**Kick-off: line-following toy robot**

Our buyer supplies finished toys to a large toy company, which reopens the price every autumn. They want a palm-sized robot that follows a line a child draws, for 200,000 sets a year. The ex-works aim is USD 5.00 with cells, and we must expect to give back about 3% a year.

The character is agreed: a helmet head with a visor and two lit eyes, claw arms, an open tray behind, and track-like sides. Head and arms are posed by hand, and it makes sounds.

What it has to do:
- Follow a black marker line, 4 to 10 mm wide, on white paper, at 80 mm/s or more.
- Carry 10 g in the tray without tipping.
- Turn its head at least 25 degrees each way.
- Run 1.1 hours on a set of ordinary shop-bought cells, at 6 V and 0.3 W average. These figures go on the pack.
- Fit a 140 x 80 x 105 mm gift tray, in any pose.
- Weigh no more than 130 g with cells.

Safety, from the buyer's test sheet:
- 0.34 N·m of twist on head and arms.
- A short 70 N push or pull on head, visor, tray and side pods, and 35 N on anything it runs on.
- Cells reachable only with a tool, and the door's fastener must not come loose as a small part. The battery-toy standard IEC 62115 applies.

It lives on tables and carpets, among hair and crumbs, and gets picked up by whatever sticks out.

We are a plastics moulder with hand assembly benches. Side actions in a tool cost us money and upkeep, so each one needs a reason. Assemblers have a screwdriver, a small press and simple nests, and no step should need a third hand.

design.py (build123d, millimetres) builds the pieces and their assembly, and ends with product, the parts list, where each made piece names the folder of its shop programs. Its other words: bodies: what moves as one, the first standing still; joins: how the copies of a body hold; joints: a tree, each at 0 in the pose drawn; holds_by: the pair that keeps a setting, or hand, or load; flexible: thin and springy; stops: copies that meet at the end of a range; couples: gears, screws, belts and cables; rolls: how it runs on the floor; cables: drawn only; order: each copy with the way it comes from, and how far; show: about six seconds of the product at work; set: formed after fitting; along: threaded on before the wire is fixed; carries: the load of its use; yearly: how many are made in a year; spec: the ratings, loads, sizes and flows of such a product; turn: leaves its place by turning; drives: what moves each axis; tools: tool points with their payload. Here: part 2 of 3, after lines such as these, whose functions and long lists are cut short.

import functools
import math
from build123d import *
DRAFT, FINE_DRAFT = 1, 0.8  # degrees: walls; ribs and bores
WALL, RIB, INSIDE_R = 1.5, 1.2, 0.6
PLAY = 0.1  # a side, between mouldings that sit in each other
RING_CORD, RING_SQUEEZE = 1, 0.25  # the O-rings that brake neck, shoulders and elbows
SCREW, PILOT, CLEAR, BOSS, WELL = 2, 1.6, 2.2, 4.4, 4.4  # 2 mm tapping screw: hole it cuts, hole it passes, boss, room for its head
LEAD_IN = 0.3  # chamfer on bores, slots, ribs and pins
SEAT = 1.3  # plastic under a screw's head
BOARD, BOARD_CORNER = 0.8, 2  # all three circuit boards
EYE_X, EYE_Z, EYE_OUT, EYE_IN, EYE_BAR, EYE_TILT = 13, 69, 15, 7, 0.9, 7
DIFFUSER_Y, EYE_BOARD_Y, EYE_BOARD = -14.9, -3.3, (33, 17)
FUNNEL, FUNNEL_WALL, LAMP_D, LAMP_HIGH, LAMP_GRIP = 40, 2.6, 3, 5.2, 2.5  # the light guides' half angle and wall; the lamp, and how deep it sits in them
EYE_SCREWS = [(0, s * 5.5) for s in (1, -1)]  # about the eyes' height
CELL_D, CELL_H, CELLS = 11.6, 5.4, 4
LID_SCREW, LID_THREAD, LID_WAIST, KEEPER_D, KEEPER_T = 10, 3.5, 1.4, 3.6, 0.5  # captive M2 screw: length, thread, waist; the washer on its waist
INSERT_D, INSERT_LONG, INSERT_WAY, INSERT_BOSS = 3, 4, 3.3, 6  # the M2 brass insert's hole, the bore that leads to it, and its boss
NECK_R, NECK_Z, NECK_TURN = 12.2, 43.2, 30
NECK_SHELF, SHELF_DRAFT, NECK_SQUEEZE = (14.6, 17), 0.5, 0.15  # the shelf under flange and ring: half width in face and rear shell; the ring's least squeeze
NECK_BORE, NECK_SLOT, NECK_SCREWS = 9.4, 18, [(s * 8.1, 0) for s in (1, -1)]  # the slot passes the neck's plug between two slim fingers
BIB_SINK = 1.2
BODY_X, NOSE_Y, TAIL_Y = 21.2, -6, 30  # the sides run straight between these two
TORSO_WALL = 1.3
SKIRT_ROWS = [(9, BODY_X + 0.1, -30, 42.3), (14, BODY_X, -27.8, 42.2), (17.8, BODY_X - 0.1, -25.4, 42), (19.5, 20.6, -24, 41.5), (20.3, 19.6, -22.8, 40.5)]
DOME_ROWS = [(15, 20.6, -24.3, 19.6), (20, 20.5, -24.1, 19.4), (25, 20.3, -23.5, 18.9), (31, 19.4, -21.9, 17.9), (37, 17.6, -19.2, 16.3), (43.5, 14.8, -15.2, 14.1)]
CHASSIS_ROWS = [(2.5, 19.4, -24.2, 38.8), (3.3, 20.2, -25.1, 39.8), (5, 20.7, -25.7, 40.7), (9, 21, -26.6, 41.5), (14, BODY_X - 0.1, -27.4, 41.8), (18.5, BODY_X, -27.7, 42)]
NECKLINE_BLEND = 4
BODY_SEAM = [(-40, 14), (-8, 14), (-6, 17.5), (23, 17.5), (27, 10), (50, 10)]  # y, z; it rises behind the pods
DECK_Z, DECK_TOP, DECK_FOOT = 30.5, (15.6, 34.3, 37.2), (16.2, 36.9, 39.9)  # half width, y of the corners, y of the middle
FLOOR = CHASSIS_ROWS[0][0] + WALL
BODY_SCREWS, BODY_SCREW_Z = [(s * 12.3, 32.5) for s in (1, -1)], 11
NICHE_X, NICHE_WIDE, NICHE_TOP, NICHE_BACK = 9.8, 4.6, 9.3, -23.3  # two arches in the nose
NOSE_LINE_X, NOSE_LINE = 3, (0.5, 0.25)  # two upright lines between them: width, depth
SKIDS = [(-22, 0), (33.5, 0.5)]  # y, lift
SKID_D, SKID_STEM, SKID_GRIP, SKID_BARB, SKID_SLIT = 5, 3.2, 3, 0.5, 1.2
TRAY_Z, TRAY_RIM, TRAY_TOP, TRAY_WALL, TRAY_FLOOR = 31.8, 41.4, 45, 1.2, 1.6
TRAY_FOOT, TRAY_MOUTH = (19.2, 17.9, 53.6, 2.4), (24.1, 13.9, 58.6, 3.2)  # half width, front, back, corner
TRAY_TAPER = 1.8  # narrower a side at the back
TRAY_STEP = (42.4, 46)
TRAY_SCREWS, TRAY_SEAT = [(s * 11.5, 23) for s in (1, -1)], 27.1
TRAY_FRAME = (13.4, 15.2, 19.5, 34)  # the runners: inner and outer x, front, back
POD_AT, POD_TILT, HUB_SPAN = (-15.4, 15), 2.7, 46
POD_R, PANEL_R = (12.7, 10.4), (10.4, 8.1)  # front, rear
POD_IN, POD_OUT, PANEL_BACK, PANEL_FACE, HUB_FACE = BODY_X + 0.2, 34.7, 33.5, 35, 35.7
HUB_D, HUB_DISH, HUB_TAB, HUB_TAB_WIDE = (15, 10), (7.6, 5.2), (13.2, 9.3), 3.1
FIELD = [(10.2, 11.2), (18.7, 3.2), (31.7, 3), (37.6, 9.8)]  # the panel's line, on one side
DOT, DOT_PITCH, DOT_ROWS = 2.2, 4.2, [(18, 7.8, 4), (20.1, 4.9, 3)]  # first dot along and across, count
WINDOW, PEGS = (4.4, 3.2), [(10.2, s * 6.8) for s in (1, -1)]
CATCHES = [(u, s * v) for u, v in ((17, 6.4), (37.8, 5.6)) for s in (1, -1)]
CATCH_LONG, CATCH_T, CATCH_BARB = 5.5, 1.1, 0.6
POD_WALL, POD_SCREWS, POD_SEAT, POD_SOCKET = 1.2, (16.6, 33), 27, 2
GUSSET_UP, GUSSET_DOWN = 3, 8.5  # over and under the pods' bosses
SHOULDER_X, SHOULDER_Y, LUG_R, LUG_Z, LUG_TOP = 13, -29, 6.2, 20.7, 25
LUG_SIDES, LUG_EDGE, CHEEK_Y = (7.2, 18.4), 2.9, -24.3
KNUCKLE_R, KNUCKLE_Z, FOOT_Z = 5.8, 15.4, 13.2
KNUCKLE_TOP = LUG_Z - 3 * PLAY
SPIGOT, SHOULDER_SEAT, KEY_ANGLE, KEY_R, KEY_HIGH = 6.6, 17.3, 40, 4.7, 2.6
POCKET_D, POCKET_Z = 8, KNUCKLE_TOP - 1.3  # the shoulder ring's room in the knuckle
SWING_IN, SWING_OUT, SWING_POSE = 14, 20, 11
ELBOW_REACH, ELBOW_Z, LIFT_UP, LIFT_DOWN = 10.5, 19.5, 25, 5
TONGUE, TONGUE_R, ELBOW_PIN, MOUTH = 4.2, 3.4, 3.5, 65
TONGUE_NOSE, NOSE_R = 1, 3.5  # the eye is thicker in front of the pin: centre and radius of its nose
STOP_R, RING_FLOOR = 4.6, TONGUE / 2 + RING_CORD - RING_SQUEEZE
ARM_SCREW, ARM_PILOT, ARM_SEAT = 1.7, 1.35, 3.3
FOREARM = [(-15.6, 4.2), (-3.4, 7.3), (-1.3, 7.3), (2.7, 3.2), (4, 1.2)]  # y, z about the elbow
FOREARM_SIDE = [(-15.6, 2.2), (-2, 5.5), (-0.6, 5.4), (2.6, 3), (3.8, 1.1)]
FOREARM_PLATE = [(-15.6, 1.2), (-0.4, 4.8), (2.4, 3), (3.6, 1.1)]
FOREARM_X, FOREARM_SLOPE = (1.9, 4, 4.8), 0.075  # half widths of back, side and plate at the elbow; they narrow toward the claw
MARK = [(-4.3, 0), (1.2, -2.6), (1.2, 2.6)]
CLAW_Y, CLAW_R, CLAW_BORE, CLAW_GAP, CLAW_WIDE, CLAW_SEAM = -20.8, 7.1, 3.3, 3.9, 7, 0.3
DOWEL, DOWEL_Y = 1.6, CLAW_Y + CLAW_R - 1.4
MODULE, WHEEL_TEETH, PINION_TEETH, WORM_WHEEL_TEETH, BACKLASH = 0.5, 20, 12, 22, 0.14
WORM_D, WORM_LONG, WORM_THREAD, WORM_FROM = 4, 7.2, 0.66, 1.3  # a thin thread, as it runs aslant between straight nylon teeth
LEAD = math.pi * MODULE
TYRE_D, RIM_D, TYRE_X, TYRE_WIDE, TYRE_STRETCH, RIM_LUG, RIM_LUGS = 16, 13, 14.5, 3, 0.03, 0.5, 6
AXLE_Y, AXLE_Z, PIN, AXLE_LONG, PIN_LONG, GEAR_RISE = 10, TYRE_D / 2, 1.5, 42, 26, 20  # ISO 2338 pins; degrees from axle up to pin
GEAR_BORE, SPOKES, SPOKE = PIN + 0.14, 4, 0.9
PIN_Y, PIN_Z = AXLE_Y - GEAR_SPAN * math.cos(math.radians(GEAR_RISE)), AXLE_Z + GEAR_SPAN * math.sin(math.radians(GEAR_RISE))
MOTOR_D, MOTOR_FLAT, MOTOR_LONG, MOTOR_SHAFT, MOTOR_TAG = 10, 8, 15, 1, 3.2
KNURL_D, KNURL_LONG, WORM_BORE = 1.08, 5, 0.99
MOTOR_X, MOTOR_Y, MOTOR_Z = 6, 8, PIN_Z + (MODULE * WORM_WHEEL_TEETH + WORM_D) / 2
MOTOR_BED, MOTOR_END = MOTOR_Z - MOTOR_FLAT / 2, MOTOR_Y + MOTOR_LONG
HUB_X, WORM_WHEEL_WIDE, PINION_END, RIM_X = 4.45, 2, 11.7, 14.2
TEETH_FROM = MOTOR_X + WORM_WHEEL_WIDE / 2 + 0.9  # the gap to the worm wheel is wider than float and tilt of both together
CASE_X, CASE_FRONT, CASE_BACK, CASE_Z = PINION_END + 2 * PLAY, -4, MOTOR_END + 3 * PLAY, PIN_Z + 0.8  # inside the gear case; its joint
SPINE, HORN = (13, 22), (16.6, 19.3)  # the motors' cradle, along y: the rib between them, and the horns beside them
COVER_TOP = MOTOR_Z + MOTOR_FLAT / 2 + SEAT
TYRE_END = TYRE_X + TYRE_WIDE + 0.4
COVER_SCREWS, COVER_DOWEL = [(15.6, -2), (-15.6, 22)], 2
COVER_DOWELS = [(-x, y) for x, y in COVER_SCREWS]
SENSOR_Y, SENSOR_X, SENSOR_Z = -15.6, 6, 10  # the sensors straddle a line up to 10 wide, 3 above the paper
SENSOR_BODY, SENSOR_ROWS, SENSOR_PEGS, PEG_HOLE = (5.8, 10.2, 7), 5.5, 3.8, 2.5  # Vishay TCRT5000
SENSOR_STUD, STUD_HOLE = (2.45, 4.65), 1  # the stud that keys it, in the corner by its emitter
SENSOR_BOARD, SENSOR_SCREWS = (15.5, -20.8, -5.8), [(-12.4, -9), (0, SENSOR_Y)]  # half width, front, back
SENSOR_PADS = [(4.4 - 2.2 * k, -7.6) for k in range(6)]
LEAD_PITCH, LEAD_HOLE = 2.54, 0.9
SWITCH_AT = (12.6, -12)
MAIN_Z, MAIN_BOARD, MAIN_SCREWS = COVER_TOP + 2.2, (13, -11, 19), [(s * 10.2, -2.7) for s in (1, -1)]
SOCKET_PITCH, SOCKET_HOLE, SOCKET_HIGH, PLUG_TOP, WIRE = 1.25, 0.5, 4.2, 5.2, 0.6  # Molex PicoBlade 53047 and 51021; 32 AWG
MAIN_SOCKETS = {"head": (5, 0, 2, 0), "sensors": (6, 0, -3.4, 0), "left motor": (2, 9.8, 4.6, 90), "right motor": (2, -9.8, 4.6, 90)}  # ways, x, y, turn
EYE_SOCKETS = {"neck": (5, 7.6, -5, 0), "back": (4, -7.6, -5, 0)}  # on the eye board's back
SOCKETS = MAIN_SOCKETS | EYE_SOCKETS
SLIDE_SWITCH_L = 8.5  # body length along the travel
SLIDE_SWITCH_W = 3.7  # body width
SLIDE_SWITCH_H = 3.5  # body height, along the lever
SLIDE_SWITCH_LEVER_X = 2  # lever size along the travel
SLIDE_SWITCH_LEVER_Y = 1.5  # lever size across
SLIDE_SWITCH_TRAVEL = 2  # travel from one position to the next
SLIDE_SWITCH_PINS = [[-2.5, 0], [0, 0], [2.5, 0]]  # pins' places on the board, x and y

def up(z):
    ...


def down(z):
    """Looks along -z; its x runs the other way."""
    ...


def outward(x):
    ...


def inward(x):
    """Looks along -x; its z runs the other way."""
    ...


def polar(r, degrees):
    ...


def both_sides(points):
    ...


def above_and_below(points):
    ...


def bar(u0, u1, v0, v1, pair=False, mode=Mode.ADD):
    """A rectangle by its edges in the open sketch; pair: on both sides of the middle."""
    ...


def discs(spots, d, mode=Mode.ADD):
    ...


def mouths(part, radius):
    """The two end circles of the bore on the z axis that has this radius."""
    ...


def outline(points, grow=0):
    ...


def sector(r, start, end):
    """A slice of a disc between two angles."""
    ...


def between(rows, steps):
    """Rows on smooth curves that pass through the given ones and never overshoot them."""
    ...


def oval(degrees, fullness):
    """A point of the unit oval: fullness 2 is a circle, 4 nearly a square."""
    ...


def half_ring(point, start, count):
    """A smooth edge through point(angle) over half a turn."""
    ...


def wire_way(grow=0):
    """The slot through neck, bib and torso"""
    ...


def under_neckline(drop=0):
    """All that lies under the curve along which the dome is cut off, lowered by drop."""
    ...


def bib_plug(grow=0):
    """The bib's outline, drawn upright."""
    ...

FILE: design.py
def hull_ring(z, half, front, back):
    """The body's plan: a full round nose, straight sides and a blunt tail."""
    def end(middle, tip, fullness):
        return lambda degrees: Vector(half * oval(degrees, fullness)[0], middle + abs(tip - middle) * oval(degrees, fullness)[1], z)
    tail, nose = half_ring(end(TAIL_Y, back, 2.8), 0, 12), half_ring(end(NOSE_Y, front, 2.8), 180, 12)
    return Wire([tail, Edge.make_line(tail @ 1, nose @ 0), nose, Edge.make_line(nose @ 1, tail @ 0)])


def dome_ring(z, half, front, back):
    def point(degrees):
        c, s = oval(degrees, 2.2)
        return Vector(half * c, (front + back) / 2 + (back - front) / 2 * s, z)
    return Wire([half_ring(point, 0, 12), half_ring(point, 180, 12)])


def lofted(ring, rows, depth=0, rise=0):
    """A smooth body through rows, or the room depth inside it, which is moved up by rise."""
    return Solid.make_loft([ring(z + rise, half - depth, front + depth, back - depth) for z, half, front, back in between(rows, 3)])


def under_seam():
    """The chassis's side of the joint with the torso."""
    with BuildPart() as under:
        with BuildSketch(Plane.YZ):
            Polygon(*BODY_SEAM, (BODY_SEAM[-1][0], -20), (BODY_SEAM[0][0], -20), align=None)
        extrude(amount=40, both=True)
    return under.part


@functools.cache
def torso_body(depth=0):
    """Skirt, dome and rear deck as one solid, or the room that lies depth inside them."""
    with BuildPart() as deck:
        for z, (half, corner, middle) in ((SKIRT_ROWS[2][0] - depth, DECK_FOOT), (DECK_Z - depth, DECK_TOP)):
            with BuildSketch(up(z)) as plan:
                with BuildLine():
                    arc = ThreePointArc((depth - half, corner - depth), (0, middle - depth), (half - depth, corner - depth))
                    Polyline(arc @ 1, (half - depth, 0), (depth - half, 0), arc @ 0)
                make_face()
                fillet(plan.vertices().group_by(Axis.Y)[-1], 2 - depth)
        loft(ruled=True)
    with BuildPart() as body:
        add(lofted(dome_ring, DOME_ROWS, depth * 1.05))
        add(under_neckline(depth * 2.1), mode=Mode.INTERSECT)
        fillet(body.edges().filter_by(GeomType.BSPLINE).filter_by(lambda e: e.bounding_box().min.Z > DOME_ROWS[1][0]), NECKLINE_BLEND - depth)
        add(deck.part)
        add(lofted(hull_ring, SKIRT_ROWS, depth * 0.95, -depth * 0.9))
    return body.part


def shoulder():
    """The left shoulder: a round lug on a flat arm, and the cheek beside the knuckle."""
    with BuildPart() as lug:
        for z, amount, taper in ((LUG_Z, LUG_EDGE, 0), (LUG_Z + LUG_EDGE, LUG_TOP - LUG_Z - LUG_EDGE, 30)):
            with BuildSketch(up(z)):
                discs([(SHOULDER_X, SHOULDER_Y)], 2 * LUG_R)
            extrude(amount=amount, taper=taper)
            with BuildSketch(up(z)):
                bar(*LUG_SIDES, SHOULDER_Y - 1, -6)
            extrude(amount=amount, taper=taper)
        with BuildSketch(down(LUG_Z)):
            bar(-LUG_SIDES[1], WALL + 1 - LUG_SIDES[1], CHEEK_Y, -6)
        extrude(amount=LUG_Z - BODY_SEAM[0][1] + 1, taper=-DRAFT)
    return lug.part


def shoulder_outline():
    with BuildSketch() as plan:
        discs([(s * SHOULDER_X, SHOULDER_Y) for s in (1, -1)], 2 * LUG_R)
        bar(*LUG_SIDES, SHOULDER_Y - 1, CHEEK_Y, pair=True)
    return plan.sketch


def knuckle_bays():
    """The room of the knuckles and of the chassis's lugs, in the torso's front."""
    with BuildPart() as bays:
        with BuildSketch(down(LUG_Z)):
            discs([(s * SHOULDER_X, SHOULDER_Y) for s in (1, -1)], 2 * LUG_R + PLAY)
            bar(LUG_SIDES[0] - PLAY, LUG_SIDES[1] - WALL - 0.3, SHOULDER_Y, -15, pair=True)
        extrude(amount=10, taper=-FINE_DRAFT)
    return bays.part


def make_torso():
    shoulders = [(s * SHOULDER_X, SHOULDER_Y) for s in (1, -1)]
    with BuildPart() as room:
        add(torso_body(TORSO_WALL))
        with BuildSketch(up(BODY_SCREW_Z + SEAT)):  # bosses of the rear screws, tied to the walls
            discs(BODY_SCREWS, BOSS)
        extrude(amount=22, taper=-FINE_DRAFT, mode=Mode.SUBTRACT)
        with BuildSketch(up(SKIRT_ROWS[2][0] + 1.5)):
            bar(BODY_SCREWS[0][0], DECK_FOOT[0], BODY_SCREWS[0][1] - 1.5, DECK_FOOT[2], pair=True)
        extrude(amount=12, taper=-FINE_DRAFT, mode=Mode.SUBTRACT)
        with BuildSketch(up(TRAY_SEAT - SEAT)):  # cups for the tray's bosses
            discs(TRAY_SCREWS, BOSS + 2 * RIB)
        extrude(amount=6, taper=-DRAFT, mode=Mode.SUBTRACT)
        with BuildSketch(up(NECK_Z - 6.5)):
            discs(NECK_SCREWS, BOSS)
        extrude(amount=6, taper=-DRAFT, mode=Mode.SUBTRACT)
    with BuildPart() as pocket:
        add(bib_plug(PLAY))
        add(under_neckline(BIB_SINK), mode=Mode.SUBTRACT)
    with BuildPart() as torso:
        add(torso_body())
        add([shoulder(), shoulder().mirror(Plane.YZ)])
        add(room.part, mode=Mode.SUBTRACT)
        add(under_seam(), mode=Mode.SUBTRACT)
        add(knuckle_bays(), mode=Mode.SUBTRACT)
        add(pocket.part, mode=Mode.SUBTRACT)
        with BuildSketch(up(LUG_Z)):  # the lugs are cored from below, round the shoulder screws' bosses
            discs(shoulders, POCKET_D - 0.6)
        extrude(amount=LUG_TOP - LUG_Z - WALL, taper=5, mode=Mode.SUBTRACT)
        with BuildSketch(up(SHOULDER_SEAT + SEAT)):  # they seat in the spigots, and leave the knuckles free
            discs(shoulders, BOSS - 0.2)
        extrude(amount=LUG_TOP - SHOULDER_SEAT - SEAT - 1, taper=-FINE_DRAFT)
        with BuildSketch(up(SHOULDER_SEAT + SEAT)):
            discs(shoulders, PILOT + PLAY)
        extrude(amount=5.3, taper=DRAFT, mode=Mode.SUBTRACT)
        with BuildSketch(down(NECK_Z)):  # bosses that stand through the bib
            discs(NECK_SCREWS, BOSS - 0.2)
        extrude(amount=4, taper=-DRAFT)
        with BuildSketch(down(NECK_Z)):
            discs(NECK_SCREWS, PILOT + PLAY)
        extrude(amount=5.5, taper=DRAFT, mode=Mode.SUBTRACT)
        with BuildSketch(up(NECK_Z - 12)):  # the way of the neck's lead
            add(wire_way(0.3))
        extrude(amount=12, mode=Mode.SUBTRACT)
        with BuildSketch(up(BODY_SCREW_Z + SEAT)):
            discs(BODY_SCREWS, PILOT + PLAY)
        extrude(amount=7.5, taper=FINE_DRAFT, mode=Mode.SUBTRACT)
        with BuildSketch(up(TRAY_SEAT)):
            discs(TRAY_SCREWS, BOSS + PLAY)
        extrude(amount=6, taper=-DRAFT, mode=Mode.SUBTRACT)
        with BuildSketch(down(TRAY_SEAT)):
            discs(TRAY_SCREWS, CLEAR)
        extrude(amount=SEAT, mode=Mode.SUBTRACT)
    return torso.part


def tray_body(depth=0):
    """The tray as a solid, or the room that lies depth inside its walls."""
    with BuildPart() as body:
        for z in (TRAY_Z + depth * TRAY_FLOOR / TRAY_WALL, TRAY_TOP + bool(depth)):
            t = (z - TRAY_Z) / (TRAY_TOP - TRAY_Z)
            half, front, back, corner = (a + (b - a) * t for a, b in zip(TRAY_FOOT, TRAY_MOUTH))
            rear = half - TRAY_TAPER
            with BuildSketch(up(z)):
                add(outline(both_sides([(half - corner, front), (half, front + corner * 0.8), (rear, back - corner), (rear - corner, back)]), -depth * 1.05))
        loft(ruled=True)
    return body.part


def over_tray():
    """All that lies over the tray's stepped rim."""
    with BuildPart() as over:
        with BuildSketch(Plane.YZ):
            Polygon((0, TRAY_RIM), (TRAY_STEP[0], TRAY_RIM), (TRAY_STEP[1], TRAY_TOP), (80, TRAY_TOP), (80, 65), (0, 65), align=None)
        extrude(amount=45, both=True)
    return over.part


def make_tray():
    with BuildPart() as tray:
        add(tray_body())
        add(tray_body(TRAY_WALL), mode=Mode.SUBTRACT)
        fillet(tray.edges().filter_by_position(Axis.Z, TRAY_Z + TRAY_FLOOR - 0.01, TRAY_Z + TRAY_FLOOR + 0.01), INSIDE_R)
        add(over_tray(), mode=Mode.SUBTRACT)
        with BuildSketch(down(TRAY_Z)):  # a frame that stands on the deck's rim, close under the walls, and two bosses at its front
            inner, outer, front, back = TRAY_FRAME
            bar(inner, outer, front, back, pair=True)
            bar(-inner, inner, back - RIB, back)
        extrude(amount=TRAY_Z - DECK_Z, taper=3)
        with BuildSketch(up(TRAY_SEAT)):
            discs(TRAY_SCREWS, BOSS - PLAY)
        extrude(amount=TRAY_Z - TRAY_SEAT, taper=-DRAFT)
        with BuildSketch(up(TRAY_SEAT)):
            discs(TRAY_SCREWS, PILOT)
        extrude(amount=TRAY_Z - TRAY_SEAT + 0.5, mode=Mode.SUBTRACT)
    return tray.part


# ---------------------------------------------------------------- Chassis and drive
def on_pod(along):
    """y and z of a point on the pods' hub line."""
    return POD_AT[0] + polar(along, -POD_TILT)[0], POD_AT[1] + polar(along, -POD_TILT)[1]


@functools.cache
def chassis_body(depth=0):
    return lofted(hull_ring, CHASSIS_ROWS, depth * 0.95, depth)


def pin_slot(y, z, reach, play):
    """An open slot across the chassis with a round bottom, in which a pin lies; it flares at the gear case's joint."""
    half, mouth = PIN / 2 + play, CASE_Z - LEAD_IN
    side = [(half + (mouth - z) * 0.02, mouth), (half + LEAD_IN + 0.05, CASE_Z + 0.05), (half + LEAD_IN + 0.2, z + 10)]
    with BuildPart() as slot:
        with BuildSketch(Plane.YZ):
            with BuildLine():
                arc = CenterArc((y, z), half, 180, 180)
                Polyline(arc @ 1, *[(y + u, v) for u, v in both_sides(side)], arc @ 0)
            make_face()
        extrude(amount=reach, both=True)
    return slot.part


def axle_hole():
    """The closed bearing of the axle's left end, through post and hull"""
    r, mouth = (PIN + PLAY) / 2, BODY_X - 0.25
    with BuildPart() as hole:
        with BuildSketch(Plane.XY.offset(AXLE_Z)):
            with Locations((0, AXLE_Y)):
                Polygon((TYRE_END - 0.2, 0), (mouth + 0.5, 0), (mouth + 0.5, r + LEAD_IN + 0.5), (mouth - LEAD_IN, r), (TYRE_END - 0.2, r), align=None)
        revolve(axis=Axis((0, AXLE_Y, AXLE_Z), (1, 0, 0)))
    return hole.part


def pod_bosses():
    """The two bosses that carry the left pod, each on an upright gusset that runs down the hull"""
    with BuildPart() as bosses:
        for y, z in map(on_pod, POD_SCREWS):
            for x, thick, low, high in ((BODY_X - 1, RIB + 0.2, GUSSET_DOWN, GUSSET_UP), (POD_SEAT - POD_SOCKET - 0.2, RIB, BOSS / 2 + 0.2, BOSS / 2 + 0.2)):
                with BuildSketch(outward(x)):
                    bar(y - thick / 2, y + thick / 2, z - low, z + high)
            loft(ruled=True)
            with BuildSketch(inward(POD_SEAT)):
                discs([(y, -z)], BOSS)
            extrude(amount=POD_SEAT - BODY_X + 0.7, taper=-DRAFT)
        with BuildSketch(outward(POD_SEAT - 5.4)):
            discs([on_pod(u) for u in POD_SCREWS], PILOT)
        extrude(amount=5.4, mode=Mode.SUBTRACT)
    return bosses.part


def nose_niches(grow=0):
    """Two arches, sunk into the nose under the arms."""
    r, spring = NICHE_WIDE / 2 + grow, NICHE_TOP - NICHE_WIDE / 2
    with BuildPart() as niche:
        with BuildSketch(Plane((0, NICHE_BACK + grow, 0), (1, 0, 0), (0, -1, -math.tan(math.radians(DRAFT))))):
            with BuildLine():
                arc = CenterArc((NICHE_X, spring), r, 0, 180)
                Polyline(arc @ 1, (NICHE_X - r - 0.2, 0), (NICHE_X + r + 0.2, 0), arc @ 0)
            make_face()
        extrude(amount=6)
        mirror(about=Plane.YZ)
    return niche.part


def nose_lines():
    with BuildPart() as lines:
        with BuildSketch(up(0)):
            bar(NOSE_LINE_X - NOSE_LINE[0] / 2 - 0.1, NOSE_LINE_X + NOSE_LINE[0] / 2 + 0.1, SHOULDER_Y, CHASSIS_ROWS[1][2] + NOSE_LINE[1] + 0.2, pair=True)
        extrude(amount=BODY_SEAM[0][1] + 1, taper=SHELF_DRAFT)
        add(lofted(hull_ring, CHASSIS_ROWS, NOSE_LINE[1], -0.1), mode=Mode.SUBTRACT)
    return lines.part


def wheel_ways():
    """The gaps in the gear case's walls through which the wheels' teeth pass."""
    r = MODULE * (WHEEL_TEETH + 2) / 2 + 0.4
    with BuildPart() as ways:
        with BuildSketch(outward(MOTOR_X + WORM_WHEEL_WIDE / 2)):
            with BuildLine():
                arc = CenterArc((AXLE_Y, AXLE_Z), r, 180, 180)
                Polyline(arc @ 1, (AXLE_Y + r + 0.1, CASE_Z + 1), (AXLE_Y - r - 0.1, CASE_Z + 1), arc @ 0)
            make_face()
        extrude(amount=TYRE_X - MOTOR_X - WORM_WHEEL_WIDE / 2)
        mirror(about=Plane.YZ)
    return ways.part

def make_chassis():
    bottom, rib = CHASSIS_ROWS[0][0], (HUB_X - 2 * PLAY - RIB, HUB_X - 2 * PLAY)
    shoulders = [(s * SHOULDER_X, SHOULDER_Y) for s in (1, -1)]
    skids = [(0, y) for y, lift in SKIDS]
    bay_back = SHOULDER_Y + KNUCKLE_R + 0.4
    with BuildPart() as room:
        add(chassis_body(WALL))
        with BuildSketch(down(AXLE_Z + 2.5)):  # posts round the axle's ends, which carry the robot
            bar(TYRE_END, BODY_X, AXLE_Y - 2, AXLE_Y + 2, pair=True)
        extrude(amount=10, taper=-FINE_DRAFT, mode=Mode.SUBTRACT)
        with BuildSketch(down(BODY_SEAM[2][1] - 0.5)):  # ribs behind the pods' bosses
            for y, z in map(on_pod, POD_SCREWS):
                bar(TYRE_END + 0.2, BODY_X, y - RIB / 2, y + RIB / 2, pair=True)
        extrude(amount=BODY_SEAM[2][1], taper=-FINE_DRAFT, mode=Mode.SUBTRACT)
        with BuildSketch(down(CASE_Z)):  # ties from the gear case to the side walls, which take a pull on the pods
            for x, y in COVER_SCREWS:
                bar(CASE_X + 0.5, BODY_X, y - RIB / 2, y + RIB / 2, pair=True)
        extrude(amount=CASE_Z, taper=-FINE_DRAFT, mode=Mode.SUBTRACT)
        with BuildSketch(down(KNUCKLE_Z)):  # roots of the arms' lugs
            bar(LUG_SIDES[0] + 0.4, LUG_SIDES[1] - WALL - 0.6, SHOULDER_Y, bay_back + RIB, pair=True)
        extrude(amount=14, taper=-FINE_DRAFT, mode=Mode.SUBTRACT)
        with BuildSketch(down(NICHE_TOP)):  # the arches' walls toward the middle
            bar(NICHE_X - NICHE_WIDE / 2 - RIB, NICHE_X, SHOULDER_Y, NICHE_BACK + RIB, pair=True)
        extrude(amount=NICHE_TOP, taper=-FINE_DRAFT, mode=Mode.SUBTRACT)
    with BuildPart() as chassis:
        add(chassis_body())
        add(room.part, mode=Mode.SUBTRACT)
        add(under_seam(), mode=Mode.INTERSECT)
        # the arms' lugs, with the hollow spigots and the keys that end the swing
        with BuildSketch(up(FOOT_Z)):
            discs(shoulders, 2 * KNUCKLE_R)
            bar(LUG_SIDES[0] + 0.4, LUG_SIDES[1] - WALL - 0.6, SHOULDER_Y, bay_back + RIB, pair=True)
        extrude(amount=KNUCKLE_Z - FOOT_Z)
        with BuildSketch(up(KNUCKLE_Z)):
            bar(LUG_SIDES[0] + 0.4, LUG_SIDES[1] - WALL - 0.6, bay_back, bay_back + RIB, pair=True)
            discs(shoulders, SPIGOT)
        extrude(amount=KNUCKLE_TOP - KNUCKLE_Z - PLAY, taper=FINE_DRAFT)
        with BuildSketch(up(KNUCKLE_TOP - PLAY)):  # lead-in for knuckle and ring
            discs(shoulders, SPIGOT - 0.15)
        extrude(amount=LEAD_IN, taper=45)
        with BuildSketch(up(KNUCKLE_Z)):
            for s, spot in zip((1, -1), shoulders):
                middle = 90 + s * (SWING_OUT - SWING_IN) / 2
                with Locations(spot):
                    add(sector(KEY_R, middle - KEY_ANGLE / 2, middle + KEY_ANGLE / 2))
        extrude(amount=KEY_HIGH)
        # gear case, with posts for the cover's screws and dowels
        for sizes in ((0, CASE_X + SEAT, CASE_FRONT - SEAT, CASE_BACK + SEAT), (CASE_X, PIN_LONG / 2 + 0.8, PIN_Y - 1.8, PIN_Y + 2)):
            with BuildSketch(down(CASE_Z)):
                bar(*sizes, pair=True)
            extrude(amount=CASE_Z - FLOOR + 0.5, taper=-FINE_DRAFT)
        for spots, d in ((COVER_SCREWS, BOSS + 0.8), (COVER_DOWELS, COVER_DOWEL + 0.6)):
            with BuildSketch(down(CASE_Z)):
                discs([(-x, y) for x, y in spots], d)
            extrude(amount=CASE_Z - FLOOR + 0.5, taper=-FINE_DRAFT)
        for z, high, taper in ((CASE_Z, SEAT + LEAD_IN, 0), (CASE_Z + SEAT + LEAD_IN, 2 * LEAD_IN, 30)):
            with BuildSketch(up(z)):
                discs(COVER_DOWELS, COVER_DOWEL)
            extrude(amount=high, taper=taper)
        for plane, high, taper in ((down, CASE_Z - LEAD_IN - FLOOR, FINE_DRAFT), (up, LEAD_IN, -45)):
            with BuildSketch(plane(CASE_Z - LEAD_IN)):
                bar(-CASE_X, CASE_X, CASE_FRONT, CASE_BACK)
            extrude(amount=high, taper=taper, mode=Mode.SUBTRACT)
        # the ribs between the gears, and the motors' cradles: beds, spine, horns, front and rear stops; all with lead-ins
        for top, sizes in ((CASE_Z, (*rib, CASE_FRONT - 0.5, MOTOR_Y)), (MOTOR_BED, (*rib, MOTOR_Y - 0.5, CASE_BACK + 0.5)),
                           (MOTOR_BED, (0, CASE_X, HORN[1] - RIB - 0.2, HORN[1] - 0.2)), (MOTOR_Z + 0.5, (0, MOTOR_X - MOTOR_D / 2 - PLAY, *SPINE)),
                           (MOTOR_Z + 0.5, (MOTOR_X + MOTOR_D / 2 + PLAY, CASE_X + SEAT - 0.2, *HORN)), (MOTOR_BED + 1.4, (rib[0] - PLAY, rib[1], MOTOR_Y - RIB - PLAY, MOTOR_Y - PLAY)),
                           (MOTOR_BED + 1.4, (rib[0] - 0.4, 2 * MOTOR_X - rib[0], MOTOR_END + PLAY, CASE_BACK + SEAT - 0.2))):
            for plane, high, taper in ((down, top - LEAD_IN - FLOOR + 0.5, -FINE_DRAFT), (up, LEAD_IN, 45)):
                with BuildSketch(plane(top - LEAD_IN)):
                    bar(*sizes, pair=True)
                extrude(amount=high, taper=taper)
        # posts for the sensor board, the skids and the rear screws
        with BuildSketch(down(SENSOR_Z)):
            discs([(-x, y) for x, y in SENSOR_SCREWS], BOSS)
        extrude(amount=SENSOR_Z - FLOOR + 0.5, taper=-DRAFT)
        with BuildSketch(down(SENSOR_Z - SLIDE_SWITCH_H / 2)):  # ribs that take a finger's push off the switch's pins
            with Locations((-SWITCH_AT[0], SWITCH_AT[1])), GridLocations(0, SLIDE_SWITCH_L + RIB + 3 * PLAY, 1, 2):
                Rectangle(SLIDE_SWITCH_W, RIB - PLAY)
        extrude(amount=SENSOR_Z - SLIDE_SWITCH_H / 2 - FLOOR + 0.5, taper=-FINE_DRAFT)
        for y, lift in SKIDS:
            with BuildSketch(down(bottom + lift + SKID_GRIP)):
                discs([(0, y)], SKID_STEM + 2 * RIB)
            extrude(amount=SKID_GRIP + lift - 1, taper=-DRAFT)
        with BuildSketch(down(FLOOR + SKIDS[1][1])):  # the floor steps up over the rear skid
            discs(skids[1:], SKID_D + 2 * RIB)
        extrude(amount=SKIDS[1][1] + 0.5, taper=-20)
        with BuildSketch(down(BODY_SCREW_Z + SEAT + 1.2)):
            discs(BODY_SCREWS, WELL + 2 * RIB)
        extrude(amount=BODY_SCREW_Z + SEAT + 1.7 - FLOOR, taper=-DRAFT)
        # blisters under the wheels' teeth
        with BuildSketch(outward(MOTOR_X - 0.1)):
            discs([(AXLE_Y, AXLE_Z)], MODULE * (WHEEL_TEETH + 2) + 3.2)
            bar(0, 2 * AXLE_Y, 0, bottom + 0.5, mode=Mode.INTERSECT)
        blister = extrude(amount=RIM_X - MOTOR_X)
        mirror(blister, about=Plane.YZ)
        add(wheel_ways(), mode=Mode.SUBTRACT)
        with BuildSketch(up(0)):  # windows for tyres, sensors and switch
            bar(RIM_X - 0.15, TYRE_END - 0.1, AXLE_Y - 7.7, AXLE_Y + 7.7, pair=True)
            with Locations((SENSOR_X, SENSOR_Y), (-SENSOR_X, SENSOR_Y)):
                Rectangle(SENSOR_BODY[0] + 4 * PLAY, SENSOR_BODY[1] + 4 * PLAY)
            with Locations(SWITCH_AT):
                Rectangle(SLIDE_SWITCH_LEVER_Y + 1, SLIDE_SWITCH_LEVER_X + SLIDE_SWITCH_TRAVEL + 1)
        extrude(amount=FLOOR + 0.01, mode=Mode.SUBTRACT)
        add([pin_slot(AXLE_Y, AXLE_Z, HUB_X, PLAY / 2), pin_slot(PIN_Y, PIN_Z, PIN_LONG / 2 + PLAY, 0.03), nose_niches(), nose_lines()], mode=Mode.SUBTRACT)
        add([pod_bosses(), pod_bosses().mirror(Plane.YZ)])
        add([axle_hole(), axle_hole().mirror(Plane.YZ)], mode=Mode.SUBTRACT)
        # screw wells with sockets for the torso's bosses, pilot holes and the skids' holes
        for spots, seat, well in ((BODY_SCREWS, BODY_SCREW_Z, WELL), (shoulders, SHOULDER_SEAT, WELL - 0.4)):
            with BuildSketch(down(seat)):
                discs(spots, well)
            extrude(amount=seat - (FOOT_Z if spots is shoulders else bottom), taper=-FINE_DRAFT, mode=Mode.SUBTRACT)
            with BuildSketch(up(seat + SEAT)):
                discs(spots, BOSS + (0 if spots is shoulders else 2 * PLAY))
            extrude(amount=3, taper=-2, mode=Mode.SUBTRACT)
            with BuildSketch(up(seat)):
                discs(spots, CLEAR)
            extrude(amount=SEAT, mode=Mode.SUBTRACT)
        for spots, top, deep in ((COVER_SCREWS, CASE_Z, 6), (SENSOR_SCREWS, SENSOR_Z, 5.6)):
            with BuildSketch(up(top - deep)):
                discs(spots, PILOT - PLAY)
            extrude(amount=deep, taper=-FINE_DRAFT, mode=Mode.SUBTRACT)
        with BuildSketch(up(bottom)):
            discs(skids, SKID_STEM + 2 * PLAY)
        extrude(amount=5, mode=Mode.SUBTRACT)
        with BuildSketch(up(bottom)):  # the rear skid sits higher, so that both wheels always bear
            discs(skids[1:], SKID_D + 0.4)
        extrude(amount=SKIDS[1][1], mode=Mode.SUBTRACT)
    return chassis.part


def wheel_arch():
    """The room of the wheels' teeth in the cover."""
    with BuildPart() as arch:
        with BuildSketch(Plane.YZ):
            discs([(AXLE_Y, AXLE_Z)], MODULE * (WHEEL_TEETH + 2) + 1.2)
        extrude(amount=TYRE_X, both=True)
    return arch.part


def motor_windows():
    """The motors' tags and rear stops stand in the two at the back, the cradle's horns in those at the sides."""
    with BuildPart() as windows:
        with BuildSketch(down(MOTOR_Z + 2.2)):
            bar(MOTOR_X - MOTOR_TAG - 0.7, MOTOR_X + MOTOR_TAG + 0.7, CASE_BACK - 0.4, CASE_BACK + 3, pair=True)
        extrude(amount=12, taper=-DRAFT)
        with BuildSketch(down(MOTOR_Z + 0.8)):
            bar(CASE_X - 0.4, CASE_X + SEAT + 0.1, HORN[0] - 2 * PLAY, HORN[1] + 2 * PLAY, pair=True)
        extrude(amount=10, taper=-DRAFT)
    return windows.part


def make_gear_cover():
    """Closes the gears, and holds the motors and the gear pin down; two dowels place it"""
    ceiling = COVER_TOP - SEAT
    with BuildPart() as room:
        with BuildSketch(down(ceiling)):
            bar(-CASE_X + PLAY, CASE_X - PLAY, CASE_FRONT + PLAY, CASE_BACK - PLAY)
        extrude(amount=ceiling - CASE_Z + 1, taper=-FINE_DRAFT)
        with BuildSketch(up(MOTOR_Z - 1)):  # ribs beside the motors' fronts; the cans' round shoulders lead them in
            bar(MOTOR_D / 2 - MOTOR_X + PLAY, MOTOR_X - MOTOR_D / 2 - PLAY, MOTOR_Y - PLAY - RIB / 2, SPINE[0] - 1)
            bar(MOTOR_X + MOTOR_D / 2 + PLAY, CASE_X + 1, MOTOR_Y - PLAY - RIB / 2, MOTOR_Y + 2, pair=True)
        extrude(amount=6, taper=-FINE_DRAFT, mode=Mode.SUBTRACT)
        for plane, high, taper in ((up, 3, 0), (down, LEAD_IN, 45)):  # the stop before the motors
            with BuildSketch(plane(MOTOR_Z + 2.6)):
                bar(-CASE_X - 1, CASE_X + 1, MOTOR_Y - PLAY - RIB, MOTOR_Y - PLAY)
            extrude(amount=high, taper=taper, mode=Mode.SUBTRACT)
        with BuildSketch(up(MAIN_Z - 7)):
            discs(MAIN_SCREWS, BOSS)
        extrude(amount=5, taper=-DRAFT, mode=Mode.SUBTRACT)
    with BuildPart() as cover:
        with BuildSketch(up(CASE_Z)):
            bar(-CASE_X - SEAT, CASE_X + SEAT, CASE_FRONT - SEAT, CASE_BACK + SEAT)
        extrude(amount=COVER_TOP - CASE_Z, taper=FINE_DRAFT)
        with BuildSketch(up(CASE_Z)):  # ears
            for x, y in COVER_SCREWS + COVER_DOWELS:
                discs([(x, y)], BOSS + 0.2)
                bar(math.copysign(CASE_X, x), x, y - BOSS / 2 - PLAY, y + BOSS / 2 + PLAY)
            discs(COVER_SCREWS, CLEAR, Mode.SUBTRACT)
            discs(COVER_DOWELS, COVER_DOWEL + PLAY, Mode.SUBTRACT)
        extrude(amount=SEAT)
        with BuildSketch(up(COVER_TOP)):  # posts and a rest for the main board
            discs(MAIN_SCREWS, BOSS)
            bar(-1.5, 1.5, MAIN_BOARD[2] - 3, MAIN_BOARD[2] - 3 + RIB)
        extrude(amount=MAIN_Z - COVER_TOP, taper=2)
        add(room.part, mode=Mode.SUBTRACT)
        add([wheel_arch(), motor_windows()], mode=Mode.SUBTRACT)
        with BuildSketch(down(MAIN_Z)):
            discs(MAIN_SCREWS, PILOT)
        extrude(amount=6, mode=Mode.SUBTRACT)
    return cover.part


def gear_outline(teeth):
    """Involute teeth of 20 degrees, one of them on the x axis."""
    pitch = MODULE * teeth / 2
    base, tip, root = pitch * math.cos(math.radians(20)), pitch + 0.95 * MODULE, pitch - 1.25 * MODULE

    def half(r):
        pressure = math.acos(min(base / r, 1))
        return math.degrees((LEAD - BACKLASH) / 4 / pitch + math.tan(math.radians(20)) - math.radians(20) - math.tan(pressure) + pressure)
    with BuildSketch() as gear:
        with BuildLine():
            for k in range(teeth):
                at, radii = 360 * k / teeth, (base, (base + tip) / 2, tip)
                rising, falling = ([polar(r, at + s * half(r)) for r in radii] for s in (-1, 1))
                Line(polar(root, at - half(base)), rising[0])
                ThreePointArc(*rising)
                Line(rising[2], falling[2])
                ThreePointArc(*falling)
                Polyline(falling[0], polar(root, at + half(base)), polar(root, 360 * (k + 1) / teeth - half(base)))
        make_face()
    return gear.sketch


def rim_lugs(r):
    """Low lugs round the rim, which drive the tyre and keep it from walking off; r: the radius at their feet."""
    with BuildPart() as lug:
        with BuildSketch(Plane.XZ):
            with Locations((0, TYRE_WIDE / 2)):
                Polygon(*above_and_below([(r - 0.2, 0.8), (r, 0.8), (r + RIM_LUG, 0.3)]), align=None)
        revolve(axis=Axis.Z, revolution_arc=180 / RIM_LUGS)
    return [Rot(0, 0, (k - 0.25) * 360 / RIM_LUGS) * lug.part for k in range(RIM_LUGS)]


def make_wheel():
    """Along z, which is measured from the robot's middle"""
    end = TYRE_X + TYRE_WIDE
    with BuildPart() as wheel:
        with BuildSketch(up(TEETH_FROM)):
            add(gear_outline(WHEEL_TEETH))
        extrude(amount=RIM_X - TEETH_FROM)
        with BuildSketch(up(RIM_X)):
            Circle(RIM_D / 2)
        extrude(amount=end - RIM_X)
        chamfer(wheel.edges().group_by(Axis.Z)[-1], 0.3)
        add([Pos(0, 0, TYRE_X) * lug for lug in rim_lugs(RIM_D / 2)])
        for z, r in ((TEETH_FROM + RIB, 3.2), (RIM_X + RIB, RIM_D / 2 - RIB)):
            with BuildSketch(down(end)):
                Circle(r)
                with PolarLocations(r / 2, SPOKES):  # they lead the tyre's load straight into the hub
                    Rectangle(r + SPOKE, SPOKE, mode=Mode.SUBTRACT)
            extrude(amount=end - z, taper=DRAFT, mode=Mode.SUBTRACT)
        for z in (HUB_X, end + 0.2):  # the hub narrows toward both ends
            with BuildSketch((up if z > TEETH_FROM else down)(TEETH_FROM)):
                Circle(1.8 if z > TEETH_FROM else 1.7)
            extrude(amount=abs(z - TEETH_FROM), taper=FINE_DRAFT)
        with BuildSketch():
            Circle(GEAR_BORE / 2)
        extrude(amount=end + 1, mode=Mode.SUBTRACT)
        chamfer(mouths(wheel, GEAR_BORE / 2), LEAD_IN)
    return wheel.part


def make_tyre():
    """As moulded, with a bore smaller than the rim; stretched on, it is 0.3 larger across"""
    with BuildPart() as tyre:
        with BuildSketch():
            Circle(TYRE_D / 2)
            Circle(RIM_D / 2 * (1 - TYRE_STRETCH), mode=Mode.SUBTRACT)
        extrude(amount=TYRE_WIDE)
        fillet(tyre.edges().filter_by(GeomType.CIRCLE).sort_by(SortBy.RADIUS)[-2:], 0.5)
        add(rim_lugs(RIM_D / 2 * (1 - TYRE_STRETCH)), mode=Mode.SUBTRACT)
    return tyre.part


def make_compound_gear():
    """Along z, which is measured from the robot's middle"""
    face = MOTOR_X - WORM_WHEEL_WIDE / 2
    with BuildPart() as gear:
        with BuildSketch(up(face)):
            add(gear_outline(WORM_WHEEL_TEETH))
        extrude(amount=WORM_WHEEL_WIDE)
        with BuildSketch(up(face + WORM_WHEEL_WIDE)):
            add(gear_outline(PINION_TEETH))
        extrude(amount=PINION_END - face - WORM_WHEEL_WIDE)
        with BuildSketch(up(HUB_X)):
            Circle(1.7)
        extrude(amount=face - HUB_X)
        with BuildSketch():
            Circle(GEAR_BORE / 2)
        extrude(amount=PINION_END, mode=Mode.SUBTRACT)
        chamfer(mouths(gear, GEAR_BORE / 2), LEAD_IN)
    return gear.part


def make_worm():
    """One right-hand start; on the x axis the groove's middle lies at whole leads"""
    tip, root = WORM_D / 2 + 0.9 * MODULE, WORM_D / 2 - 1.2 * MODULE
    flank = [(r, (LEAD - WORM_THREAD) / 2 + (r - WORM_D / 2) * math.tan(math.radians(20))) for r in (root, tip + 0.1)]
    with BuildPart() as groove:
        with BuildLine():
            Helix(LEAD, LEAD, WORM_D / 2)
        with BuildSketch(Plane.XZ):
            Polygon(*above_and_below(flank), align=None)
        sweep(is_frenet=True)
    with BuildPart() as worm:
        Cylinder(tip, WORM_LONG, rotation=(0, 0, 37), align=(Align.CENTER, Align.CENTER, Align.MIN))
        chamfer(worm.edges().filter_by(GeomType.CIRCLE), 0.7)
        for k in range(-1, math.ceil(WORM_LONG / LEAD) + 1):
            add(Pos(0, 0, k * LEAD) * groove.part, mode=Mode.SUBTRACT)
        with BuildSketch():
            Circle(WORM_BORE / 2)
        extrude(amount=WORM_LONG, mode=Mode.SUBTRACT)
        chamfer(mouths(worm, WORM_BORE / 2)[0], LEAD_IN)
    return worm.part


def make_skid():
    """A round-nosed button on two barbed prongs; its shoulder lies on z = 0"""
    high, stem, grip = CHASSIS_ROWS[0][0], SKID_STEM / 2, SKID_GRIP + 2 * PLAY
    with BuildPart() as skid:
        with BuildSketch(Plane.XZ):
            with BuildLine():
                nose = RadiusArc((0, -high), (SKID_D / 2, -0.4), -SKID_D / 2 - 0.04)
                Polyline(nose @ 1, (SKID_D / 2, 0), (stem, 0), (stem, grip), (stem + SKID_BARB, grip), (stem + SKID_BARB, grip + 0.3), (stem - 0.1, grip + 1.2), (0, grip + 1.2), nose @ 0)
            make_face()
        revolve(axis=Axis.Z)
        with BuildSketch(Plane.YZ):  # the prongs' flat sides
            bar(stem - 0.4, SKID_D, 0, 6, pair=True)
        extrude(amount=SKID_D, both=True, mode=Mode.SUBTRACT)
        with BuildSketch(Plane.XZ):
            with Locations((0, 3)):
                SlotCenterToCenter(7, SKID_SLIT, rotation=90)
        extrude(amount=SKID_D, both=True, mode=Mode.SUBTRACT)
    return skid.part


# ---------------------------------------------------------------- Pods and arms
def track_outline(radii, grow=0):
    """Two circles on the hubs, and the straight runs between them."""
    front, rear = (r + grow for r in radii)
    lean = math.degrees(math.acos((front - rear) / HUB_SPAN))
    with BuildSketch() as track:
        with BuildLine():
            nose, tail = CenterArc((0, 0), front, lean, 360 - 2 * lean), CenterArc((HUB_SPAN, 0), rear, -lean, 2 * lean)
            Line(nose @ 1, tail @ 0)
            Line(tail @ 1, nose @ 0)
        make_face()
    return track.sketch


def hub_tabs(grow=0, start=(0, 0)):
    """The tongues that point from each hub toward the other."""
    with BuildSketch() as tabs:
        for at, way, reach, root in zip((0, HUB_SPAN), (1, -1), HUB_TAB, start):
            with Locations((at + way * (root + reach - HUB_TAB_WIDE / 2) / 2, 0)):
                SlotCenterToCenter(reach - root - HUB_TAB_WIDE / 2, HUB_TAB_WIDE + 2 * grow)
    return tabs.sketch


def hub_outlines(grow=0):
    with BuildSketch() as hubs:
        add(hub_tabs(grow))
        for at, d in zip((0, HUB_SPAN), HUB_D):
            discs([(at, 0)], d + 2 * grow)
    return hubs.sketch


def make_pod():
    """A dummy track, open toward the body; turned over, it is the other side's."""
    screws, inside = [(u, 0) for u in POD_SCREWS], PANEL_BACK - POD_WALL - PLAY
    axle = (Rot(POD_TILT, 0, 0) * Pos(0, AXLE_Y - POD_AT[0], AXLE_Z - POD_AT[1])).position
    with BuildPart() as pod:
        with BuildSketch(outward(POD_IN)):
            add(track_outline(POD_R, 0.1))
        extrude(amount=POD_OUT - POD_IN, taper=DRAFT)
        fillet(pod.edges().group_by(Axis.X)[-1], 0.7)
        with BuildSketch(outward(POD_IN)):
            add(track_outline(POD_R, 0.1 - POD_WALL))
        extrude(amount=inside - POD_IN, taper=DRAFT, mode=Mode.SUBTRACT)
        fillet(pod.edges().filter_by_position(Axis.X, inside - 0.01, inside + 0.01), INSIDE_R)
        with BuildSketch(outward(PANEL_BACK)):
            add(track_outline(PANEL_R, PLAY))
        extrude(amount=2, mode=Mode.SUBTRACT)
        with BuildSketch(outward(PANEL_BACK)):
            add(hub_outlines())
        extrude(amount=HUB_FACE - PANEL_BACK)
        chamfer(pod.edges().group_by(Axis.X)[-1], 0.3)
        for at, d, dish in zip((0, HUB_SPAN), HUB_D, HUB_DISH):
            with BuildSketch(inward(HUB_FACE)):
                discs([(at, 0)], dish)
            extrude(amount=1, taper=20, mode=Mode.SUBTRACT)
            with BuildSketch(outward(inside)):
                discs([(at, 0)], d - 2 * WALL)
            extrude(amount=POD_WALL + PLAY, taper=5, mode=Mode.SUBTRACT)
        with BuildSketch(outward(HUB_FACE - 1)):
            add(hub_tabs(-0.05, (2.8, 0)))
        extrude(amount=1.1, taper=18)
        with BuildSketch(inward(inside)):  # screw wells, with sockets for the chassis's bosses
            discs(screws, WELL + 2 * RIB + 0.2)
        extrude(amount=inside - POD_SEAT + POD_SOCKET, taper=DRAFT)
        with BuildSketch(outward(POD_IN)):  # a rib whose edge shuts the axle in
            bar(axle.Y - RIB / 2 + PLAY, axle.Y + RIB / 2 - PLAY, axle.Z - PIN, PIN - axle.Z)
        extrude(amount=inside - POD_IN, taper=-FINE_DRAFT)
        for plane, d in ((outward(POD_SEAT + SEAT), WELL - 0.2), (inward(POD_SEAT), BOSS + 2 * PLAY)):
            with BuildSketch(plane):
                discs(screws, d)
            extrude(amount=PANEL_BACK - POD_SEAT - SEAT + PLAY, taper=-DRAFT, mode=Mode.SUBTRACT)
        with BuildSketch(outward(POD_SEAT)):
            discs(screws, CLEAR)
            with Locations(*PEGS, *CATCHES):
                Rectangle(*WINDOW)
        extrude(amount=PANEL_BACK - POD_SEAT, mode=Mode.SUBTRACT)
        with BuildSketch(inward(inside)):  # ledges beside the windows, for the panel's catches
            with Locations(*[(u, v + math.copysign((WINDOW[1] + RIB) / 2 - 0.05, v)) for u, v in CATCHES]):
                Rectangle(WINDOW[0], RIB - PLAY)
        extrude(amount=CATCH_LONG - PANEL_BACK + inside, taper=FINE_DRAFT)
    return pod.part


def catch():
    """One catch of the panel, about its window: it stands along z, with its barb toward +y. With the torso off, a blade frees the upper two, and the panel tilts out."""
    face, root = WINDOW[1] / 2 - PLAY, CATCH_LONG + 2 * PLAY
    tip = root + 1.8
    with BuildPart() as arm:
        with BuildSketch(Plane.YZ):
            Polygon((face - CATCH_T - PLAY, 0), (face, 0), (face, root), (face + CATCH_BARB, root), (face + CATCH_BARB, root + 0.4), (face - PLAY, tip), (face - CATCH_T, tip), align=None)
        extrude(amount=WINDOW[0] / 2, both=True)
        with BuildSketch():
            Rectangle(WINDOW[0] - 4 * PLAY, 2 * WINDOW[1])
        extrude(amount=tip, taper=FINE_DRAFT, mode=Mode.INTERSECT)
    return arm.part


def make_pod_panel():
    slope = (PANEL_R[0] - PANEL_R[1]) / HUB_SPAN
    with BuildPart() as panel:
        with BuildSketch(outward(PANEL_BACK)):
            add(track_outline(PANEL_R))
        extrude(amount=PANEL_FACE - PANEL_BACK)
        fillet(panel.edges().group_by(Axis.X)[-1], 0.5)
        with BuildSketch(outward(PANEL_BACK)):
            add(hub_outlines(PLAY))
        extrude(amount=2, mode=Mode.SUBTRACT)
        with BuildSketch(inward(PANEL_FACE)):  # two sunk fields
            for s in (1, -1):
                add(outline([(u, s * v) for u, v in FIELD]))
        extrude(amount=0.3, taper=30, mode=Mode.SUBTRACT)
        with BuildSketch(inward(PANEL_FACE - 0.3)):
            discs([(u + k * DOT_PITCH, s * (v - k * DOT_PITCH * slope)) for u, v, count in DOT_ROWS for k in range(count) for s in (1, -1)], DOT)
        extrude(amount=0.3, taper=55, mode=Mode.SUBTRACT)
        with BuildSketch(inward(PANEL_BACK)):  # oblong pegs, whose ends show inside the pod
            with Locations(*PEGS):
                Rectangle(WINDOW[0] - 2 * PLAY, WINDOW[1] - 2 * PLAY)
        extrude(amount=POD_WALL + PLAY, taper=2)
        for u, v in CATCHES:
            add(inward(PANEL_BACK).location * Pos(u, v) * Rot(0, 0, 0 if v > 0 else 180) * catch())
    return panel.part


def make_knuckle():
    """About the shoulder's axis, pointing to -y. It turns on the chassis's spigot, braked by a ring in its pocket."""
    play = (SWING_IN + SWING_OUT + KEY_ANGLE) / 2
    with BuildPart() as tongue:  # its two straight edges stop the forearm
        with BuildSketch(Plane.YZ):
            discs([(-ELBOW_REACH, ELBOW_Z)], 2 * STOP_R)
            bar(-LUG_R - 2 * PLAY, 0, KNUCKLE_Z, LUG_TOP, mode=Mode.SUBTRACT)
            bar(-ELBOW_REACH, -KEY_R, KNUCKLE_Z + 2 * PLAY, KNUCKLE_TOP)
            with Locations((-ELBOW_REACH, ELBOW_Z)):
                add(sector(ELBOW_REACH, LIFT_DOWN - MOUTH, MOUTH - LIFT_UP), mode=Mode.INTERSECT)
            bar(-ELBOW_REACH, 0, 0, KNUCKLE_Z + 2 * PLAY, mode=Mode.SUBTRACT)
            discs([(-ELBOW_REACH, ELBOW_Z)], 2 * TONGUE_R)
            discs([(-ELBOW_REACH - TONGUE_NOSE, ELBOW_Z)], 2 * NOSE_R)
            discs([(-ELBOW_REACH, ELBOW_Z)], ELBOW_PIN + 2 * PLAY, Mode.SUBTRACT)
        extrude(amount=TONGUE / 2, both=True)
    with BuildPart() as knuckle:
        for plane, high in ((up(ELBOW_Z), KNUCKLE_TOP - ELBOW_Z), (down(ELBOW_Z), ELBOW_Z - KNUCKLE_Z)):
            with BuildSketch(plane):
                Circle(KNUCKLE_R)
            extrude(amount=high, taper=DRAFT)
        add(tongue.part)
        with BuildSketch(up(KNUCKLE_Z)):
            Circle(SPIGOT / 2 + PLAY)
        extrude(amount=POCKET_Z - KNUCKLE_Z, taper=FINE_DRAFT, mode=Mode.SUBTRACT)
        with BuildSketch(up(POCKET_Z)):
            Circle(POCKET_D / 2)
        extrude(amount=KNUCKLE_TOP - POCKET_Z, mode=Mode.SUBTRACT)
        with BuildSketch(up(KNUCKLE_TOP - LEAD_IN)):
            Circle(POCKET_D / 2)
        extrude(amount=LEAD_IN, taper=-45, mode=Mode.SUBTRACT)
        with BuildSketch(up(KNUCKLE_Z)):  # the key's way
            add(sector(KEY_R + 2 * PLAY, 90 - play, 90 + play))
        extrude(amount=KEY_HIGH + 2 * PLAY, mode=Mode.SUBTRACT)
    return knuckle.part


def forearm_hollows(outer):
    """The tongue's room with its mouth, and the coring; the outer half has the side play and the ring's seat"""
    with BuildPart() as hollows:
        with BuildSketch(Plane.YZ):
            Circle(TONGUE_R + 2 * PLAY)
            discs([polar(-TONGUE_NOSE, s * LIFT_UP) for s in (1, -1)], 2 * NOSE_R + 5 * PLAY)
        extrude(amount=RING_FLOOR if outer else TONGUE / 2)
        with BuildSketch(Plane.YZ):
            add(sector(7, -MOUTH, MOUTH))
        extrude(amount=TONGUE / 2 + 2 * PLAY * outer)
        with BuildSketch(Plane.YZ):
            Polygon(*above_and_below([(-12.2, 3), (-6, 4.6)]), align=None)
        extrude(amount=2, taper=25)
    return hollows.part


def forearm_half(outer):
    """What both halves share: about the elbow, pointing to -y, with the joint face on x = 0."""
    def section(points, half):
        return Wire.make_polygon([(half + FOREARM_SLOPE * y * half / FOREARM_X[2], y, z) for y, z in above_and_below(points)])
    back, side, plate = FOREARM_X
    with BuildPart() as half:
        with BuildSketch(Plane.YZ) as claw:
            discs([(CLAW_Y, 0)], 2 * CLAW_R)
            discs([(CLAW_Y, 0)], 2 * CLAW_BORE, Mode.SUBTRACT)
            bar(CLAW_Y - CLAW_R - 1, CLAW_Y, -CLAW_GAP / 2, CLAW_GAP / 2, mode=Mode.SUBTRACT)
            fillet(claw.vertices().filter_by(lambda v: abs(abs(v.Y) - CLAW_GAP / 2) < 0.01), 1)
        extrude(amount=CLAW_WIDE / 2, taper=DRAFT)
        fillet(half.edges().group_by(Axis.X)[-1], 0.8)
        chamfer(half.edges().group_by(Axis.X)[0], CLAW_SEAM)
        add(Solid.make_loft([section([(y + 0.05 * (y > 0), z + 0.05) for y, z in FOREARM], 0), section(FOREARM, back), section(FOREARM_SIDE, side)], ruled=True))
        add(Solid.make_loft([section(FOREARM_PLATE, side - 0.3), section([(y - 0.4 * (y > 0), z - 0.4) for y, z in FOREARM_PLATE], plate)], ruled=True))
        add(forearm_hollows(outer), mode=Mode.SUBTRACT)
    return half.part


def make_outer_forearm():
    with BuildPart() as half:
        add(forearm_half(outer=True))
        with BuildSketch(inward(FOREARM_X[2] + 0.2)):
            add(outline(MARK, 0.2))
        extrude(amount=0.8, taper=25, mode=Mode.SUBTRACT)
        with BuildSketch():  # the elbow's pin, which seats on the inner half
            tip, r = -TONGUE / 2, ELBOW_PIN / 2
            Polygon((RING_FLOOR, 0), (RING_FLOOR, r), (tip + LEAD_IN, r - 0.06), (tip, r - 0.06 - LEAD_IN), (tip, 0), align=None)
        revolve(axis=Axis.X)
        with BuildSketch(inward(0)):  # a dowel behind the claw
            discs([(DOWEL_Y, 0)], DOWEL)
        extrude(amount=1.6, taper=1)
        with BuildSketch(outward(-TONGUE / 2)):
            Circle(ARM_PILOT / 2)
        extrude(amount=5.35, mode=Mode.SUBTRACT)
    return half.part


def make_inner_forearm():
    with BuildPart() as half:
        add(forearm_half(outer=False))
        with BuildSketch(outward(ARM_SEAT)):
            Circle(1.75)
        extrude(amount=3, mode=Mode.SUBTRACT)
        with BuildSketch(Plane.YZ):
            Circle(ARM_SCREW / 2 + PLAY)
        extrude(amount=ARM_SEAT, mode=Mode.SUBTRACT)
        with BuildSketch(Plane.YZ):  # the dowel's hole
            discs([(DOWEL_Y, 0)], DOWEL + 2 * PLAY)
        extrude(amount=2, mode=Mode.SUBTRACT)
    return half.part


# ---------------------------------------------------------------- Boards
def on_board(name):
    """A socket's place on its board: on top of the main board, under the eye board."""
    ways, x, y, turn = SOCKETS[name]
    return (Pos(x, y, BOARD) if name in MAIN_SOCKETS else Pos(x, y, 0) * Rot(180, 0, 0)) * Rot(0, 0, turn)


def socket_pins(name):
    ways = SOCKETS[name][0]
    return [tuple((on_board(name) * Pos((k - (ways - 1) / 2) * SOCKET_PITCH, 0, 0)).position)[:2] for k in range(ways)]


def lamp_leads(x, y):
    return [(x, y + s * LEAD_PITCH / 2) for s in (1, -1)]


def sensor_leads(x, row):
    """Two leads of the sensor at x: row -1 is its lamp, row 1 its transistor. Cathode and emitter come first; as it hangs under the board, they lie toward +x."""
    return [(x + s * LEAD_PITCH / 2, SENSOR_Y + row * SENSOR_ROWS / 2) for s in (1, -1)]


def sensor_pegs(x):
    return [(x + s * SENSOR_PEGS / 2, SENSOR_Y) for s in (1, -1)]


def sensor_stud(x):
    return x + SENSOR_STUD[0], SENSOR_Y + SENSOR_STUD[1]


def switch_pins():
    return [(SWITCH_AT[0], SWITCH_AT[1] + along) for along, across in SLIDE_SWITCH_PINS]


def bare_board(half, front, back, screws, holes, d):
    with BuildPart() as board:
        with BuildSketch():
            with Locations((0, (front + back) / 2)):
                RectangleRounded(2 * half, back - front, BOARD_CORNER)
            discs(screws, CLEAR, Mode.SUBTRACT)
            discs(holes, d, Mode.SUBTRACT)
        extrude(amount=BOARD)
    return board.part


def make_main_board():
    return bare_board(*MAIN_BOARD, MAIN_SCREWS, [pin for name in MAIN_SOCKETS for pin in socket_pins(name)], SOCKET_HOLE)


def make_sensor_board():
    leads = [lead for s in (1, -1) for row in (1, -1) for lead in sensor_leads(s * SENSOR_X, row)]
    with BuildPart() as board:
        add(bare_board(*SENSOR_BOARD, SENSOR_SCREWS, leads + switch_pins() + SENSOR_PADS, LEAD_HOLE))
        with BuildSketch():
            discs(sensor_pegs(SENSOR_X) + sensor_pegs(-SENSOR_X), PEG_HOLE)
            discs([sensor_stud(SENSOR_X), sensor_stud(-SENSOR_X)], STUD_HOLE)
        extrude(amount=BOARD, mode=Mode.SUBTRACT)
    return board.part


def make_eye_board():
    wide, high = EYE_BOARD
    with BuildPart() as board:
        add(bare_board(wide / 2, -high / 2, high / 2, EYE_SCREWS, lamp_leads(EYE_X, 0) + lamp_leads(-EYE_X, 0), LEAD_HOLE))
        with BuildSketch():
            discs([pin for name in EYE_SOCKETS for pin in socket_pins(name)], SOCKET_HOLE)
        extrude(amount=BOARD, mode=Mode.SUBTRACT)
    return board.part


# ---------------------------------------------------------------- Bought parts
def turned(*profile):
    with BuildPart() as part:
        with BuildSketch(Plane.XZ):
            Polygon(*profile, align=None)
        revolve(axis=Axis.Z)
    return part.part


def make_screw(d, length):
    """Pan-head tapping screw with a cross recess."""
    with BuildPart() as screw:
        add(turned((0, -length), (0.1 * d, -length), (d / 2, 0.8 * d - length), (d / 2, 0), (0.95 * d, 0), (0.95 * d, 0.45 * d), (0.65 * d, 0.83 * d), (0, 0.83 * d)))
        with BuildSketch(down(0.83 * d)):
            Rectangle(d, 0.22 * d)
            Rectangle(0.22 * d, d)
        extrude(amount=0.45 * d, mode=Mode.SUBTRACT)
    return screw.part

def make_pin(length):
    return turned((0, 0), (PIN / 2 - 0.15, 0), (PIN / 2, 0.15), (PIN / 2, length - 0.15), (PIN / 2 - 0.15, length), (0, length))


def make_ring(bore):
    """An O-ring as it sits on this bore, drawn unsqueezed"""
    with BuildPart() as ring:
        Torus((bore + RING_CORD) / 2, RING_CORD / 2)
    return ring.part


def make_lid_screw():
    """Captive M2 pan-head screw: a short thread under a plain waist."""
    thread, r = LID_THREAD - LID_SCREW, SCREW / 2
    with BuildPart() as screw:
        add(turned((0, -LID_SCREW), (r - 0.2, -LID_SCREW), (r, 0.2 - LID_SCREW), (r, thread), (LID_WAIST / 2, thread), (LID_WAIST / 2, 0), (SCREW, 0), (SCREW, 0.9), (1.3, 1.6), (0, 1.6)))
        with BuildSketch(down(1.6)):
            Rectangle(SCREW, 0.44)
            Rectangle(0.44, SCREW)
        extrude(amount=0.9, mode=Mode.SUBTRACT)
    return screw.part


def make_insert():
    """Its knurl is drawn at the size of its hole."""
    return turned((SCREW / 2, -INSERT_LONG), (INSERT_D / 2, -INSERT_LONG), (INSERT_D / 2, 0), (SCREW / 2, 0))


def make_keeper():
    """It springs over the screw's thread, and then lies loose on the waist."""
    r = (LID_WAIST + PLAY) / 2
    return turned((r, 0), (KEEPER_D / 2, 0), (KEEPER_D / 2, KEEPER_T), (r, KEEPER_T))


def make_cell():
    """The minus button lies on z = 0."""
    return turned((0, 0), (4.5, 0), (4.5, 0.4), (CELL_D / 2 - 0.3, 0.4), (CELL_D / 2, 0.7), (CELL_D / 2, CELL_H - 0.3), (CELL_D / 2 - 0.3, CELL_H), (0, CELL_H))


def make_motor_can():
    """The plus tag lies toward +x, and a dot on the end cap marks it."""
    with BuildPart() as can:
        with BuildSketch(down(0)):
            Circle(MOTOR_D / 2)
            Rectangle(MOTOR_D, MOTOR_FLAT, mode=Mode.INTERSECT)
        extrude(amount=MOTOR_LONG)
        with BuildSketch(up(-MOTOR_LONG - 0.8)):  # bearing noses
            Circle(2)
        extrude(amount=MOTOR_LONG + 1.4)
        with BuildSketch(down(-MOTOR_LONG)):  # solder tags
            bar(MOTOR_TAG - 0.15, MOTOR_TAG + 0.15, -0.7, 0.7, pair=True)
        extrude(amount=1.8)
        with BuildSketch(up(-MOTOR_LONG)):
            discs([(MOTOR_TAG, 2)], 1)
        extrude(amount=0.2, mode=Mode.SUBTRACT)
        with BuildSketch(down(1)):
            Circle(MOTOR_SHAFT / 2 + 0.03)
        extrude(amount=MOTOR_LONG + 0.1, mode=Mode.SUBTRACT)
    return can.part


def make_motor_shaft():
    end = WORM_FROM + WORM_LONG
    with BuildPart() as shaft:
        add(turned((0, 1 - MOTOR_LONG), (MOTOR_SHAFT / 2, 1 - MOTOR_LONG), (MOTOR_SHAFT / 2, end - 0.2), (MOTOR_SHAFT / 2 - 0.15, end), (0, end)))
        with BuildSketch(up(WORM_FROM + 0.5)):  # the straight knurl that bites into the worm
            Polygon(*[polar(MOTOR_SHAFT - KNURL_D / 2 if k % 2 else KNURL_D / 2, 15 * k) for k in range(24)], align=None)
        extrude(amount=KNURL_LONG)
    return shaft.part


def make_lamp():
    """A 3 mm leaded lamp, its leads clipped."""
    with BuildPart() as lamp:
        Cylinder(LAMP_D / 2, LAMP_HIGH, align=(Align.CENTER, Align.CENTER, Align.MIN))
        fillet(lamp.edges().group_by(Axis.Z)[-1], 1.4)
        Cylinder(1.9, 1, align=(Align.CENTER, Align.CENTER, Align.MIN))
        with Locations(*lamp_leads(0, 0)):
            Box(0.5, 0.5, BOARD + 1, align=(Align.CENTER, Align.CENTER, Align.MAX))
    return lamp.part
